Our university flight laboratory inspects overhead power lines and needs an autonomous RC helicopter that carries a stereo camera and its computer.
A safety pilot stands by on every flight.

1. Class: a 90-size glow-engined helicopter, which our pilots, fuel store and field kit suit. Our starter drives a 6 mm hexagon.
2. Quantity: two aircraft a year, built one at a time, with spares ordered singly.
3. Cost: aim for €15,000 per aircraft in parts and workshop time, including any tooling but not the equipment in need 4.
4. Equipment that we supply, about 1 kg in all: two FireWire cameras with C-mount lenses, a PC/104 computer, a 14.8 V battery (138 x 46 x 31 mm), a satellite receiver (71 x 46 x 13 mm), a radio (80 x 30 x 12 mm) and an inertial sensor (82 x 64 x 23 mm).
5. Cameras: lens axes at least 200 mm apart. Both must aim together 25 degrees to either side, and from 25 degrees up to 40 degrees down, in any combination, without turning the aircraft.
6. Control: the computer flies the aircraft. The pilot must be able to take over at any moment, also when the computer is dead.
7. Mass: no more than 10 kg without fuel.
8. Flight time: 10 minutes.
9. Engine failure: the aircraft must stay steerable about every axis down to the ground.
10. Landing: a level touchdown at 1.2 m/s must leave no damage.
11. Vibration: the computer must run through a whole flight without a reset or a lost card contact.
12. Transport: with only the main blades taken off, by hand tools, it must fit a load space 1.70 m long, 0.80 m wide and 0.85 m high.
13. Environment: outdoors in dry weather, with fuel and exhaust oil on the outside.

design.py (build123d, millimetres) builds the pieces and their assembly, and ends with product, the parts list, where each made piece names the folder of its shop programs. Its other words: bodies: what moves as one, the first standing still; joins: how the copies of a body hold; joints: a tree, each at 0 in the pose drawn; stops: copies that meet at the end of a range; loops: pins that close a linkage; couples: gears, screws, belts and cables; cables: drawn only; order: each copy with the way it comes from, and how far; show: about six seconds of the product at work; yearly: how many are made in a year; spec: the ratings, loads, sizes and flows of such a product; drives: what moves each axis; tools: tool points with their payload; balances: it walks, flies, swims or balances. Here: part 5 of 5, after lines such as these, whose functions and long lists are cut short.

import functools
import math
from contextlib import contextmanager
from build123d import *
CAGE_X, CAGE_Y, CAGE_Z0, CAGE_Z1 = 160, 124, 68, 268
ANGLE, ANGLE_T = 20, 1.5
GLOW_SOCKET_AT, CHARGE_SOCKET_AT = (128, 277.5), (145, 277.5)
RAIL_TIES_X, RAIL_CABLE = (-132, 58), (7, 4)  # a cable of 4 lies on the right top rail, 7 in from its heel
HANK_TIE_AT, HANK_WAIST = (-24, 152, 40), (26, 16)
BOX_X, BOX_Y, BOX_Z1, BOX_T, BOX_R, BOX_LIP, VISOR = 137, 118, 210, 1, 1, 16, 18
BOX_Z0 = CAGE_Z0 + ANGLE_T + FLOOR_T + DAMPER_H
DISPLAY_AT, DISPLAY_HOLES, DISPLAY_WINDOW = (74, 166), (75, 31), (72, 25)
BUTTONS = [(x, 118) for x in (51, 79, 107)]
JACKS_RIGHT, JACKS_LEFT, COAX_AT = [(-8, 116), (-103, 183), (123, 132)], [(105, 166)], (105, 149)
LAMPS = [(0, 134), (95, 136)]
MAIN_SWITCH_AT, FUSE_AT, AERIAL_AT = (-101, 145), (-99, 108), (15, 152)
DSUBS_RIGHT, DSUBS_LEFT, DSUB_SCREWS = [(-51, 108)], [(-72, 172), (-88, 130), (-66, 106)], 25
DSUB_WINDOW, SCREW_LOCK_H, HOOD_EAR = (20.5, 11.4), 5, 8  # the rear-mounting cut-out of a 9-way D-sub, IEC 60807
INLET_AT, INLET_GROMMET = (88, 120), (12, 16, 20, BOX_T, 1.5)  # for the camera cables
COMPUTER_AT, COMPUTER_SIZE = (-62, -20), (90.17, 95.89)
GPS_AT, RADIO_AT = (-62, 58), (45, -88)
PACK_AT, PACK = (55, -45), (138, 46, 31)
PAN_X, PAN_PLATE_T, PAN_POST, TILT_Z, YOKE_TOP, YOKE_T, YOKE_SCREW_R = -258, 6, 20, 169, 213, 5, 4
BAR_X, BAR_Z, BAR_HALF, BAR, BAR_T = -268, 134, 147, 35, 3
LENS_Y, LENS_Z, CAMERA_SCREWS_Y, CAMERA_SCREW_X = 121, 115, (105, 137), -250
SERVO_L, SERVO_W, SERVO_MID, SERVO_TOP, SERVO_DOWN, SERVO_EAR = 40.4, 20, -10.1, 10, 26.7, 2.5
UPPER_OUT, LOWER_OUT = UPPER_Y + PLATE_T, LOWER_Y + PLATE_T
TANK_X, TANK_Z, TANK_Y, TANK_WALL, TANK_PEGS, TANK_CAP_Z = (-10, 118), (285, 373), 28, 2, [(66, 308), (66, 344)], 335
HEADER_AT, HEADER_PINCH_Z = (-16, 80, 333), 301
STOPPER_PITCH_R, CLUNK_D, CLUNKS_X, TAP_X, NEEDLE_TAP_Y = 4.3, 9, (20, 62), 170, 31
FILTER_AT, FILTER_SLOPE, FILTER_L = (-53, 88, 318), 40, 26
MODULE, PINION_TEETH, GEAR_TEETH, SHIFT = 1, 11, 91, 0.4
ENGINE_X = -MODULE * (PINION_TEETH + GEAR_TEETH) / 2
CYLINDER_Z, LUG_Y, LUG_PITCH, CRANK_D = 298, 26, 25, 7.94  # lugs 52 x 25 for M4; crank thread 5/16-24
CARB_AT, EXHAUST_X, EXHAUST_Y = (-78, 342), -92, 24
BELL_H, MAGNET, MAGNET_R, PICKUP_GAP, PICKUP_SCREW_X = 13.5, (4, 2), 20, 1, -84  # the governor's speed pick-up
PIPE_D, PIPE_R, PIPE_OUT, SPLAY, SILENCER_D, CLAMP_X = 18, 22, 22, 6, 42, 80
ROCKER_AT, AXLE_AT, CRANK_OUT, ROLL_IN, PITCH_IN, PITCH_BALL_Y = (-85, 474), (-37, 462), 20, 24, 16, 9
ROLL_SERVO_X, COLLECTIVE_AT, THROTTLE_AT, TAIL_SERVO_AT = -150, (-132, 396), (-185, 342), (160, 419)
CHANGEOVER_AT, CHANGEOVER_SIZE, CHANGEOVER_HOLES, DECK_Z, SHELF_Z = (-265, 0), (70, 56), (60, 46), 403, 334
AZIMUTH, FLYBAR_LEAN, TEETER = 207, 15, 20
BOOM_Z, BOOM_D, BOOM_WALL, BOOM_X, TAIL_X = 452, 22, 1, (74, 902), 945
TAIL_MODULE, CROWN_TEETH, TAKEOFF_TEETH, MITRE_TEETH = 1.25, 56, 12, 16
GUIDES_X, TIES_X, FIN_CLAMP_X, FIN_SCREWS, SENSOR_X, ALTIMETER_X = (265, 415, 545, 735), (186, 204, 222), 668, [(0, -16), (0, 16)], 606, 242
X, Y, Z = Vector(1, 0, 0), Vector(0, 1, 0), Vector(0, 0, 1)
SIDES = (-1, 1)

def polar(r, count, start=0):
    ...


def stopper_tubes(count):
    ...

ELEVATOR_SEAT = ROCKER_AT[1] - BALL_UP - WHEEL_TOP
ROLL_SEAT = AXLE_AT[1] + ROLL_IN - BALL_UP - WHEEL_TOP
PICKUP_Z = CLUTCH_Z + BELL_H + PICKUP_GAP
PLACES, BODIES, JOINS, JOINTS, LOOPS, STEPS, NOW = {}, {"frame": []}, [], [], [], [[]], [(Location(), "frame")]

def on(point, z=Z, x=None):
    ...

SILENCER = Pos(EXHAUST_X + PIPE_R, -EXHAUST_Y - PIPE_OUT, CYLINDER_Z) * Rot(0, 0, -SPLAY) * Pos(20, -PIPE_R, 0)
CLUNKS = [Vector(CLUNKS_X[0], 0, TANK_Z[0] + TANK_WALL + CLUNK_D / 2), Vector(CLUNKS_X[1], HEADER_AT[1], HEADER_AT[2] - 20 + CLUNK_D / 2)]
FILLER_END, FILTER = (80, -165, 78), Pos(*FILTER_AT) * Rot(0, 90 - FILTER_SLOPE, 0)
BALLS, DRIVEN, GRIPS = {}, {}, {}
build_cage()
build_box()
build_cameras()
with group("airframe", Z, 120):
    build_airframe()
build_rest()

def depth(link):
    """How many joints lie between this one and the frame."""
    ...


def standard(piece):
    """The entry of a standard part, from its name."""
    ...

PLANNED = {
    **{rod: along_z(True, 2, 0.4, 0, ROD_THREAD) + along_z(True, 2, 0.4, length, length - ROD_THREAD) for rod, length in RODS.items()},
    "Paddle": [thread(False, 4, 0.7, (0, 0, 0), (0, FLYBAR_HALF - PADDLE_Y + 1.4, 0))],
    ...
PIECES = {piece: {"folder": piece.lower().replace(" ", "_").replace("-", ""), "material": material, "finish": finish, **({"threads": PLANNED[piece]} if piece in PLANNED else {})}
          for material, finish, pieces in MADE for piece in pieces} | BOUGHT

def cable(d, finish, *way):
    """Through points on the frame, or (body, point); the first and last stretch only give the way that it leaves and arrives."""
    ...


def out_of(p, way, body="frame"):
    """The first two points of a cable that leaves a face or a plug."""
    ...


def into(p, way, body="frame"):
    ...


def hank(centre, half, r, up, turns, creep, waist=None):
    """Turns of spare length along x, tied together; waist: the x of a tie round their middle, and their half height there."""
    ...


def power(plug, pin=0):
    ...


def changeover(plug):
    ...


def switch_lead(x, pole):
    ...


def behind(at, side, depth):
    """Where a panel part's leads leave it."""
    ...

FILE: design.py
def tank_tube(k, header=False, inside=False):
    """The first two points of a hose on one of a stopper's tubes."""
    at = on(Vector(HEADER_AT) + X * 2, -X) if header else on((TANK_X[1] + 8, 0, TANK_CAP_Z), X)
    return out_of((at * Pos(*stopper_tubes(2 + header)[k], -12 if inside else 10)).position, X if header == inside else -X)


def filter_end(side):
    return [("frame", tuple((FILTER * Pos(0, 0, side * z)).position)) for z in (0, FILTER_L / 2)]


def arch(d, finish, start, end, high):
    """A lead inside the box, from one terminal over the rest to another."""
    a, b = Vector(start[1][1]), Vector(end[0][1])
    ahead = (a + b) / 2 + (a - Vector(start[0][1]) + b - Vector(end[1][1])) * 14
    return cable(d, finish, *start, (ahead.X, ahead.Y, high), *end)


# Rails
#   4.8 V, 15 A: receiver pack (20 A) -> flight switch (15 A) -> 1.5 mm2 leads -> the changeover board's pours -> five flight servos (3-core leads, 2 A each at stall, 10 A in all) and yaw gyro.
#     It has no fuse, as losing it is a crash. Switched off, the pack lies on the charge socket on the right bearer.
#   4.5 V, 0.1 A: from that rail through a diode and 2,200 uF -> receiver, selector (2 to 6 V), governor and speed pick-up, which ride through the servos' dips.
#   14.8 V, 2.7 A with both camera servos stalled: lithium pack -> fuse 4 A -> main switch -> power board. The pack is charged through a socket on the panel.
#   5 V, 3 A: power board -> computer, radio, satellite receiver (which feeds its aerial on the tailplane), display, lamps and boom sensors.
#   5 V, 2 A, twice: a converter each -> pan and tilt servo (2 A at stall), so that a stall leaves the computer running.
#   12 V, 0.2 A: the computer's FireWire card -> both cameras.
# The pilot's pulses reach the servos through the changeover board, with the computer dead too. Above a quarter of his throttle, the board's governor
# holds the rotor at 1,800 rpm from the pick-up over the clutch bell, whoever sets the collective. Below that, or without the pick-up's pulses, the throttle is his: his
# switch shuts it, which stops the engine, and the receiver sets it to idle without a signal. The glow plug is heated from the ground, through its socket.
SHEATH, GREY, LEAD, PLUS, HOSE, FUEL = "black rubber", "grey rubber", "#c8641e plastic", "red plastic", "#d8c9a0 plastic", "#9aa0b4 plastic"
LEFT_PLUGS = [out_of((x, -BOX_Y - SCREW_LOCK_H - 27, z), -Y) for x, z in DSUBS_LEFT]
BOARD_TOP = BOX_Z0 + 9.6
CABLES = [
    # the black bundle: the computer's pulses, the camera servos, the altimeter
    cable(5, SHEATH, *LEFT_PLUGS[0], (-80, -185, 165), (-105, -205, 190), (-125, -165, 235), (-132, -131, 274), (-136, -85, 290), (-160, -46, 312), (-215, -40, 314), (-244, -40, 350),
          (-250, -36, 398), (-255, -5, 424), *into(changeover("J3"), Z)),
    cable(5, SHEATH, *LEFT_PLUGS[1], (-95, -190, 118), (-118, -218, 150), (-132, -175, 215), (-138, -134, 272), (-142, -88, 283), (-170, -56, 274), (-196, -36, 260), *into((-214, -14, 256), X - Y)),
    cable(RAIL_CABLE[1], SHEATH, *LEFT_PLUGS[2], (-68, -172, 92), *hank((-78, -168, 44), 12, 29, (0, -1, 5), 6, (0, -3.5, -1)), (-110, -180, 80), (-140, -150, 100), (-132, -138, 170), (-138, -138, 235),
          (-148, -128, 272), (-170, -92, 274), (-180, -45, 258), (-182, 0, 252), (-188, 55, 258), (-182, 98, 270), (-158, 114, 272),
          *((x, CAGE_Y - ANGLE_T - RAIL_CABLE[0], CAGE_Z1 + RAIL_CABLE[1] / 2) for x in (RAIL_TIES_X[0], -60, 0, RAIL_TIES_X[1])), (82, 106, 276), (98, 78, 293), (103, 61, 332), (108, 50, 385), (126, 36, 430),
          (172, 26, 452), (222, 34, 468), (238, 28, 476), *into((ALTIMETER_X, 10, BOOM_Z + 26), Y)),
    cable(2, LEAD, *out_of((-214, -14, 256), Y - X), (-245, -18, 257), (-282, -16, 261), (-302, -30, 268), (-312, -42, 254), (-302, -30, 240), (-290, -6, 252), *into((PAN_X - 10.1, 0, 258), -X)),
    cable(2, LEAD, *out_of((-214, -14, 256), Y - X), (-205, 20, 252), (-200, 42, 225), (-215, 48, 185), ("pan", (-230, 24, 192)), ("pan", (-238, 7, 194)), *into((PAN_X + 10, 4, TILT_Z + 25), X, "pan")),
    cable(4, SHEATH, *out_of((JACKS_LEFT[0][0], -BOX_Y - 24, JACKS_LEFT[0][1]), -Y), (126, -160, 172), (158, -142, 195), (171, -112, 219), (172, -30, 262), (190, 0, 286), (312, -5, 325), (451, -28, 393), (520, -34, 456),
          *into((SENSOR_X - 33, -18, BOOM_Z + 33), -X)),
    cable(2.6, SHEATH, *out_of((COAX_AT[0], -BOX_Y - 18, COAX_AT[1]), -Y), (128, -158, 164), (161, -143, 191), (175, -113, 217), (176, -31, 260), (192, -1, 282), (313, -6, 321), (453, -30, 390), (540, -36, 448), (610, -30, 458),
          (638, -27, 461), (650, -26, 466), (652.5, -19, 473), (652, -7, 473), *into((FIN_CLAMP_X - 10, 0, BOOM_Z + 20.5), -X)),
    # camera cables, with their spare length on the right skid
    *(cable(5, GREY, *out_of((BAR_X + BAR_T + 32, s * 105, LENS_Z - 8), X, "tilt"), (-200, s * 95, 70), *way, *hank((0, y, 40), 100, 19, (0, s, 3), 2, (0, 5, 0), (HANK_TIE_AT[0], 5.5)), (-120, y, 62), (-168, 132, 84),
            (-176, 100, 108), (-158, INLET_AT[0] + 2.7 * s, INLET_AT[1]), (-137, INLET_AT[0] + 2.7 * s, INLET_AT[1]), (-118, INLET_AT[0] + 2.7 * s - 3, INLET_AT[1] + 3), (-96, 62 + 5 * s, 140), (-90, 25, 140), *into((-94, 5 * s - 15, BOARD_TOP + 5.4), Z))
      for s, y, way in ((-1, 142, [(-180, -50, 32), (-178, 40, 26), (-160, 120, 32), (-120, 142, 19), (HANK_TIE_AT[0], 142, 38), (96, 142, 19), (112, 142, 25), (119, 142, 40), (112, 143, 55), (96, 144, 61), (HANK_TIE_AT[0], 142, 42)]),
                        (1, 152, [(-185, 120, 36), (-150, 150, 20), (HANK_TIE_AT[0], 151, 39), (96, 150, 19), (112, 151, 25), (119, 152, 40), (112, 153, 55), (96, 154, 61), (HANK_TIE_AT[0], 156, 41)]))),
    cable(2, SHEATH, *((HANK_TIE_AT[0] + 0.2 * k, HANK_TIE_AT[1] + (HANK_WAIST[0] / 2 + 1) * u, HANK_TIE_AT[2] + (HANK_WAIST[1] / 2 + 1) * v) for k, (u, v) in enumerate(polar(1, 8, 90) * 2))),  # the cord round them
    # servo leads
    cable(2, LEAD, *out_of(changeover("J4"), Z), (-270, 0, 412), (-236, 32, 396), (-226, 32, 355), (-205, 26, 343), *into((THROTTLE_AT[0] - 10, SERVO_DOWN - UPPER_OUT, THROTTLE_AT[1]), Y)),
    cable(2, LEAD, *out_of(changeover("J5"), Z), (-255, -12, 420), (-212, 0, 432), *into((ROLL_SERVO_X - 30.3, 0, ROLL_SEAT - 21), -X, "rocker")),
    cable(2, LEAD, *out_of(changeover("J6"), Z), (-245, -12, 416), (-200, -4, 424), (-150, -2, 424), (-128, -2, ELEVATOR_SEAT - 21), *into((ROCKER_AT[0] - 30.3, -2, ELEVATOR_SEAT - 21), -X)),
    cable(2, LEAD, *out_of(changeover("J7"), Z), (-248, 2, 408), (-226, 26, 404), (-165, 28, 398), *into((COLLECTIVE_AT[0] - 10, SERVO_DOWN - UPPER_OUT, COLLECTIVE_AT[1]), Y)),
    cable(2, LEAD, *out_of(changeover("J8"), Z), (-240, 4, 412), (-215, 26, 418), (-135, 27, 436), (-88, 27, 436), (-50, 27, 425), (50, 27, 425), (78, 28, 455), (94, 26, 481), *into((100, 13.5, BOOM_Z + 29), Y)),
    cable(2, LEAD, *out_of((108, -13.5, BOOM_Z + 29), -Y), (112, -30, 472), (114, -40, 432), *into((TAIL_SERVO_AT[0] - 30.3, -41, TAIL_SERVO_AT[1]), -X)),
    cable(3, SHEATH, *out_of((-226, 4, DECK_Z + 7), -X), (-262, 14, 408), *into(changeover("J2"), Z)),
    cable(2, LEAD, *out_of((PICKUP_SCREW_X - 4, 0, PICKUP_Z + 1.5), -X), (-97, 4, 402), (-100, 17, 406), (-110, 27, 407), (-165, 24, 405), (-222, 23, 408), (-234, 14, 404), *into(changeover("J9"), Z)),
    # the receiver pack's two leads to the flight switch; from there to the board, and to the charge socket; the glow plug's two leads
    *(cable(2.6, finish, *out_of((-299, 3 * k, SHELF_Z + 12), -X), (-311 + 2 * k, 14, 352 - 2 * k), (-296, 36 + 3 * k, 362), (-230, 42 + 3 * k, 380), (-150, 42 + 3 * k, 394), (-118, 42 + 3 * k, 402), *switch_lead(0, k))
      for k, finish in enumerate((PLUS, SHEATH))),
    *(cable(2.6, finish, *switch_lead(-6, k)[::-1], (-126, 42 + 3 * k, 407), (-150, 42 + 3 * k, 402), (-230, 42 + 3 * k, 394), (-282, 36 + 3 * k, 396), (-304 - 4 * k, 20, 392), (-307 - 4 * k, 7 - 5 * k, 387),
            *into(Vector(changeover("J1")) + (-4.6, -5.08 * k, 3), -X)) for k, finish in enumerate((PLUS, SHEATH))),
    cable(3, SHEATH, *switch_lead(6, 0.5)[::-1], (-112, 44, 385), (-124, 38, 330), (-118, 37, 288), (-90, 41, 274), (0, 41, 272), (90, 41, 273), (112, 38, 286), (130, 24, 295), (143, 8, 288),
          *into((CHARGE_SOCKET_AT[0], LOWER_OUT + ANGLE_T - 12, CHARGE_SOCKET_AT[1]), -Y)),
    cable(1.6, PLUS, *out_of((ENGINE_X - 91, 0, CYLINDER_Z), -X), (-153, 1, 297), (-159, 5, 284), (-148, 7, 271), (-125, 10, 269), (-80, 18, 262), (90, 10, 262), (122, 0, 271),
          *into((GLOW_SOCKET_AT[0] - 1.5, LOWER_OUT + ANGLE_T - 12, GLOW_SOCKET_AT[1]), -Y)),
    cable(1.6, SHEATH, *out_of((ENGINE_X + 26, 14, CYLINDER_Z - 19), -Z), (-10, 14, 265), (90, 7, 262), (125, -2, 270), *into((GLOW_SOCKET_AT[0] + 1.5, LOWER_OUT + ANGLE_T - 12, GLOW_SOCKET_AT[1]), -Y)),
    # inside the box
    *(arch(1.8, finish, out_of(power("J1", pin), Z), into((20 + 5 * pin, PACK_AT[1] + 10, BOX_Z0 + BOX_T + PACK[2]), Z), 148) for pin, finish in enumerate((PLUS, SHEATH))),
    *(arch(1.8, PLUS, out_of(power("F1", pin), Z), behind((FUSE_AT[0] + 6 * pin - 3, FUSE_AT[1] + 2), 1, 26), 146) for pin in (0, 1)),
    *(arch(1.8, PLUS, out_of(power("SW1", pin), Z), behind((MAIN_SWITCH_AT[0], MAIN_SWITCH_AT[1] + 7 * pin), 1, 19.8), 162) for pin in (0, 1)),
    *(arch(1.6, finish, out_of(power("J2", pin), Z), into((COMPUTER_AT[0] + 33, COMPUTER_AT[1] + 15 - 5 * pin, BOARD_TOP + 7.4), Z), 132) for pin, finish in enumerate((PLUS, SHEATH))),
    arch(2.5, SHEATH, out_of(power("J3"), Z), into((GPS_AT[0] + 20, GPS_AT[1], BOX_Z0 + BOX_T + 13), Z), 126),
    cable(2.5, SHEATH, *out_of(power("J3"), Z), (8, 10, 145), (14, -65, 145), *into((RADIO_AT[0] - 25, RADIO_AT[1], BOX_Z0 + BOX_T + 12), Z)),
    arch(2.5, GREY, out_of(power("J9"), Z), into((COMPUTER_AT[0] + 33, COMPUTER_AT[1] - 5, BOARD_TOP + 7.4), Z), 165),
    arch(2.5, GREY, out_of(power("J7"), Z), behind(DISPLAY_AT, 1, 6.6), 150),
    *(arch(1.8, GREY, out_of(power("J8"), Z), behind(at, 1, depth), at[1] + 2) for parts, depth in ((BUTTONS, 16), (LAMPS, 12)) for at in parts),
    *(arch(2.5, LEAD, out_of(power(plug), Z), behind(DSUBS_LEFT[k], -1, 10), 175) for plug, k in (("J6", 0), ("J4", 1), ("J5", 1))),
    arch(2.5, SHEATH, out_of(power("J10"), Z), behind(JACKS_LEFT[0], -1, 14), 175),
    *(arch(2.5, GREY, out_of((COMPUTER_AT[0] + 10 * k - 25, COMPUTER_AT[1] - 39, BOARD_TOP + 10.4), Z), behind(at, side, depth), max(at[1], 135) + 10)
      for k, (at, side, depth) in enumerate([(DSUBS_LEFT[2], -1, 10), (DSUBS_RIGHT[0], 1, 10), *((at, 1, 14) for at in JACKS_RIGHT[:2]), (JACKS_LEFT[0], -1, 14)])),
    arch(2.5, PLUS, out_of((PACK_AT[0] + 55, PACK_AT[1] + 10, BOX_Z0 + BOX_T + PACK[2]), Z), behind(JACKS_RIGHT[2], 1, 14), 148),
    *(arch(2.5, SHEATH, out_of((*at, BOX_Z0 + BOX_T + high), Z), behind(end, -1, depth), 150) for at, high, end, depth in ((RADIO_AT, 12, AERIAL_AT, 12), (GPS_AT, 13, COAX_AT, 10))),
    *(arch(2, GREY, out_of((at[0] - 20, at[1], BOX_Z0 + BOX_T + high), Z), into((COMPUTER_AT[0] - 33, COMPUTER_AT[1] + y, BOARD_TOP + 5.4), Z), 150) for at, high, y in ((RADIO_AT, 12, -18), (GPS_AT, 13, 14))),
    # fuel: the silencer's pressure -> the tank's vent; its clunk -> the header tank's vent; that one's clunk -> the filter -> the needle
    cable(5, FUEL, *tank_tube(1), (158, -30, 342), (140, -70, 348), *into((SILENCER * Pos(TAP_X, 0, SILENCER_D / 2 + 6)).position, Z)),
    cable(3.2, "brass", *tank_tube(1, inside=True), *into((96, -4.3, TANK_Z[1] - 5), -Z)),
    cable(5, FUEL, *tank_tube(0, inside=True), *into(CLUNKS[0] + X * 17, X)),
    cable(5, FUEL, *tank_tube(0), (156, 26, 332), (135, 47, 326), (60, 47, 324), (-5, 46, 326), (-28, 45, 327), (-40, 50, 329), (-45, 61, 331), (-39, 73, 334), *tank_tube(2, True)[::-1]),
    cable(3.2, "brass", *tank_tube(2, True, True), *into((13, HEADER_AT[1] - 3.7, HEADER_AT[2] + 17), -Z)),
    cable(5, FUEL, *tank_tube(0, True, True), *into(CLUNKS[1] - X * 17, -X)),
    cable(5, FUEL, *tank_tube(0, True), *filter_end(1)[::-1]),
    cable(5, FUEL, *filter_end(-1), (-86, 84, 289), (-106, 71, 278), (-112, 52, 284), (-99, 38, 300), (-82, 32, 316), *into((CARB_AT[0], NEEDLE_TAP_Y, CARB_AT[1] - 8), -Z)),
    # both tanks are filled through the pale hose, which is then plugged
    cable(8, HOSE, *tank_tube(1, True), (-40, 77, 321), (-51, 74, 298), (-56, 72, 262), (-53, 40, 233), (-48, -60, 232), (-36, -110, 234), (-5, -137, 226), (49, -137, 180), (86, -139, 140), (90, -141, 110), (76, -141, 91), (56, -141, 86),
          *hank((73, -146, 56), 40, 30, (0, 1, 6), 4, (0, -6, -2)), *into(FILLER_END, X)),
]
CONTROLS = ("seesaw", "throttle", "collective", "pitch", "roll", "tail pitch", "pan", "tilt")
FLIGHT = [(FLYBAR_LEAN, 30, -15, 0, 0, 20, 0, 35), (FLYBAR_LEAN, 35, -24, 15, 18, 30, 22, 0), (FLYBAR_LEAN, 35, -18, -15, -18, -30, -22, 0), (0, 0, 0, 0, 0, 0, 0, 0)]

product = {
    "name": "Camera-carrying research helicopter, 90 size",
    "yearly": 2,
    "pieces": {piece: PIECES.get(piece) or standard(piece) for piece in PLACES},
    "bodies": BODIES,
    "joins": JOINS,
    "joints": sorted(JOINTS, key=depth),
    "loops": LOOPS,
    "stops": [{"joint": "seesaw", "at": FLYBAR_LEAN + s * TEETER, "between": ["Seesaw-1", "Head hub-1"]} for s in SIDES],
    "couples": [
        {"follows": "clutch bell", "drive": "main rotor", "ratio": GEAR_TEETH / PINION_TEETH, "between": ["Pinion-1", "Main gear-1"]},
        {"follows": "crankshaft", "drive": "clutch bell", "ratio": 1, "between": ["Clutch-1", "Clutch liner-1"], "friction": True},  # a centrifugal clutch: free at idle, it grips from about 5,600 rpm
        {"follows": "tail drive", "drive": "main rotor", "ratio": -CROWN_TEETH / TAKEOFF_TEETH, "between": ["Take-off pinion-1", "Crown gear-1"]},
        {"follows": "tail rotor", "drive": "tail drive", "ratio": -1, "between": ["Mitre gear-2", "Mitre gear-1"]},
    ],
    "drives": [{"joint": "main rotor", "by": ["Engine-1", "Crankshaft-1"], "rated": 11.2, "peak": 11.2, "speed": 10800},
               *({"joint": name, "by": pair, **({"rated": 0.17, "peak": 0.5, "speed": 750} if name == "tail pitch" else {"rated": 0.35, "peak": 1, "speed": 400})} for name, pair in DRIVEN.items())],
    "tools": [{"on": "Camera bar-1", "at": [BAR_X, 0, LENS_Z], "payload_kg": 0}],
    "balances": True,
    "cables": CABLES,
    "order": STEPS[0],
    "show": [{"move": {"main rotor": 180 * (k + 1), **dict(zip(CONTROLS, values))}, "seconds": 1.5, "steady": True} for k, values in enumerate(FLIGHT)],
    "spec": {"grams": 8300, "hot": {"Header pipe-1": 180, "Silencer-1": 140}},
}
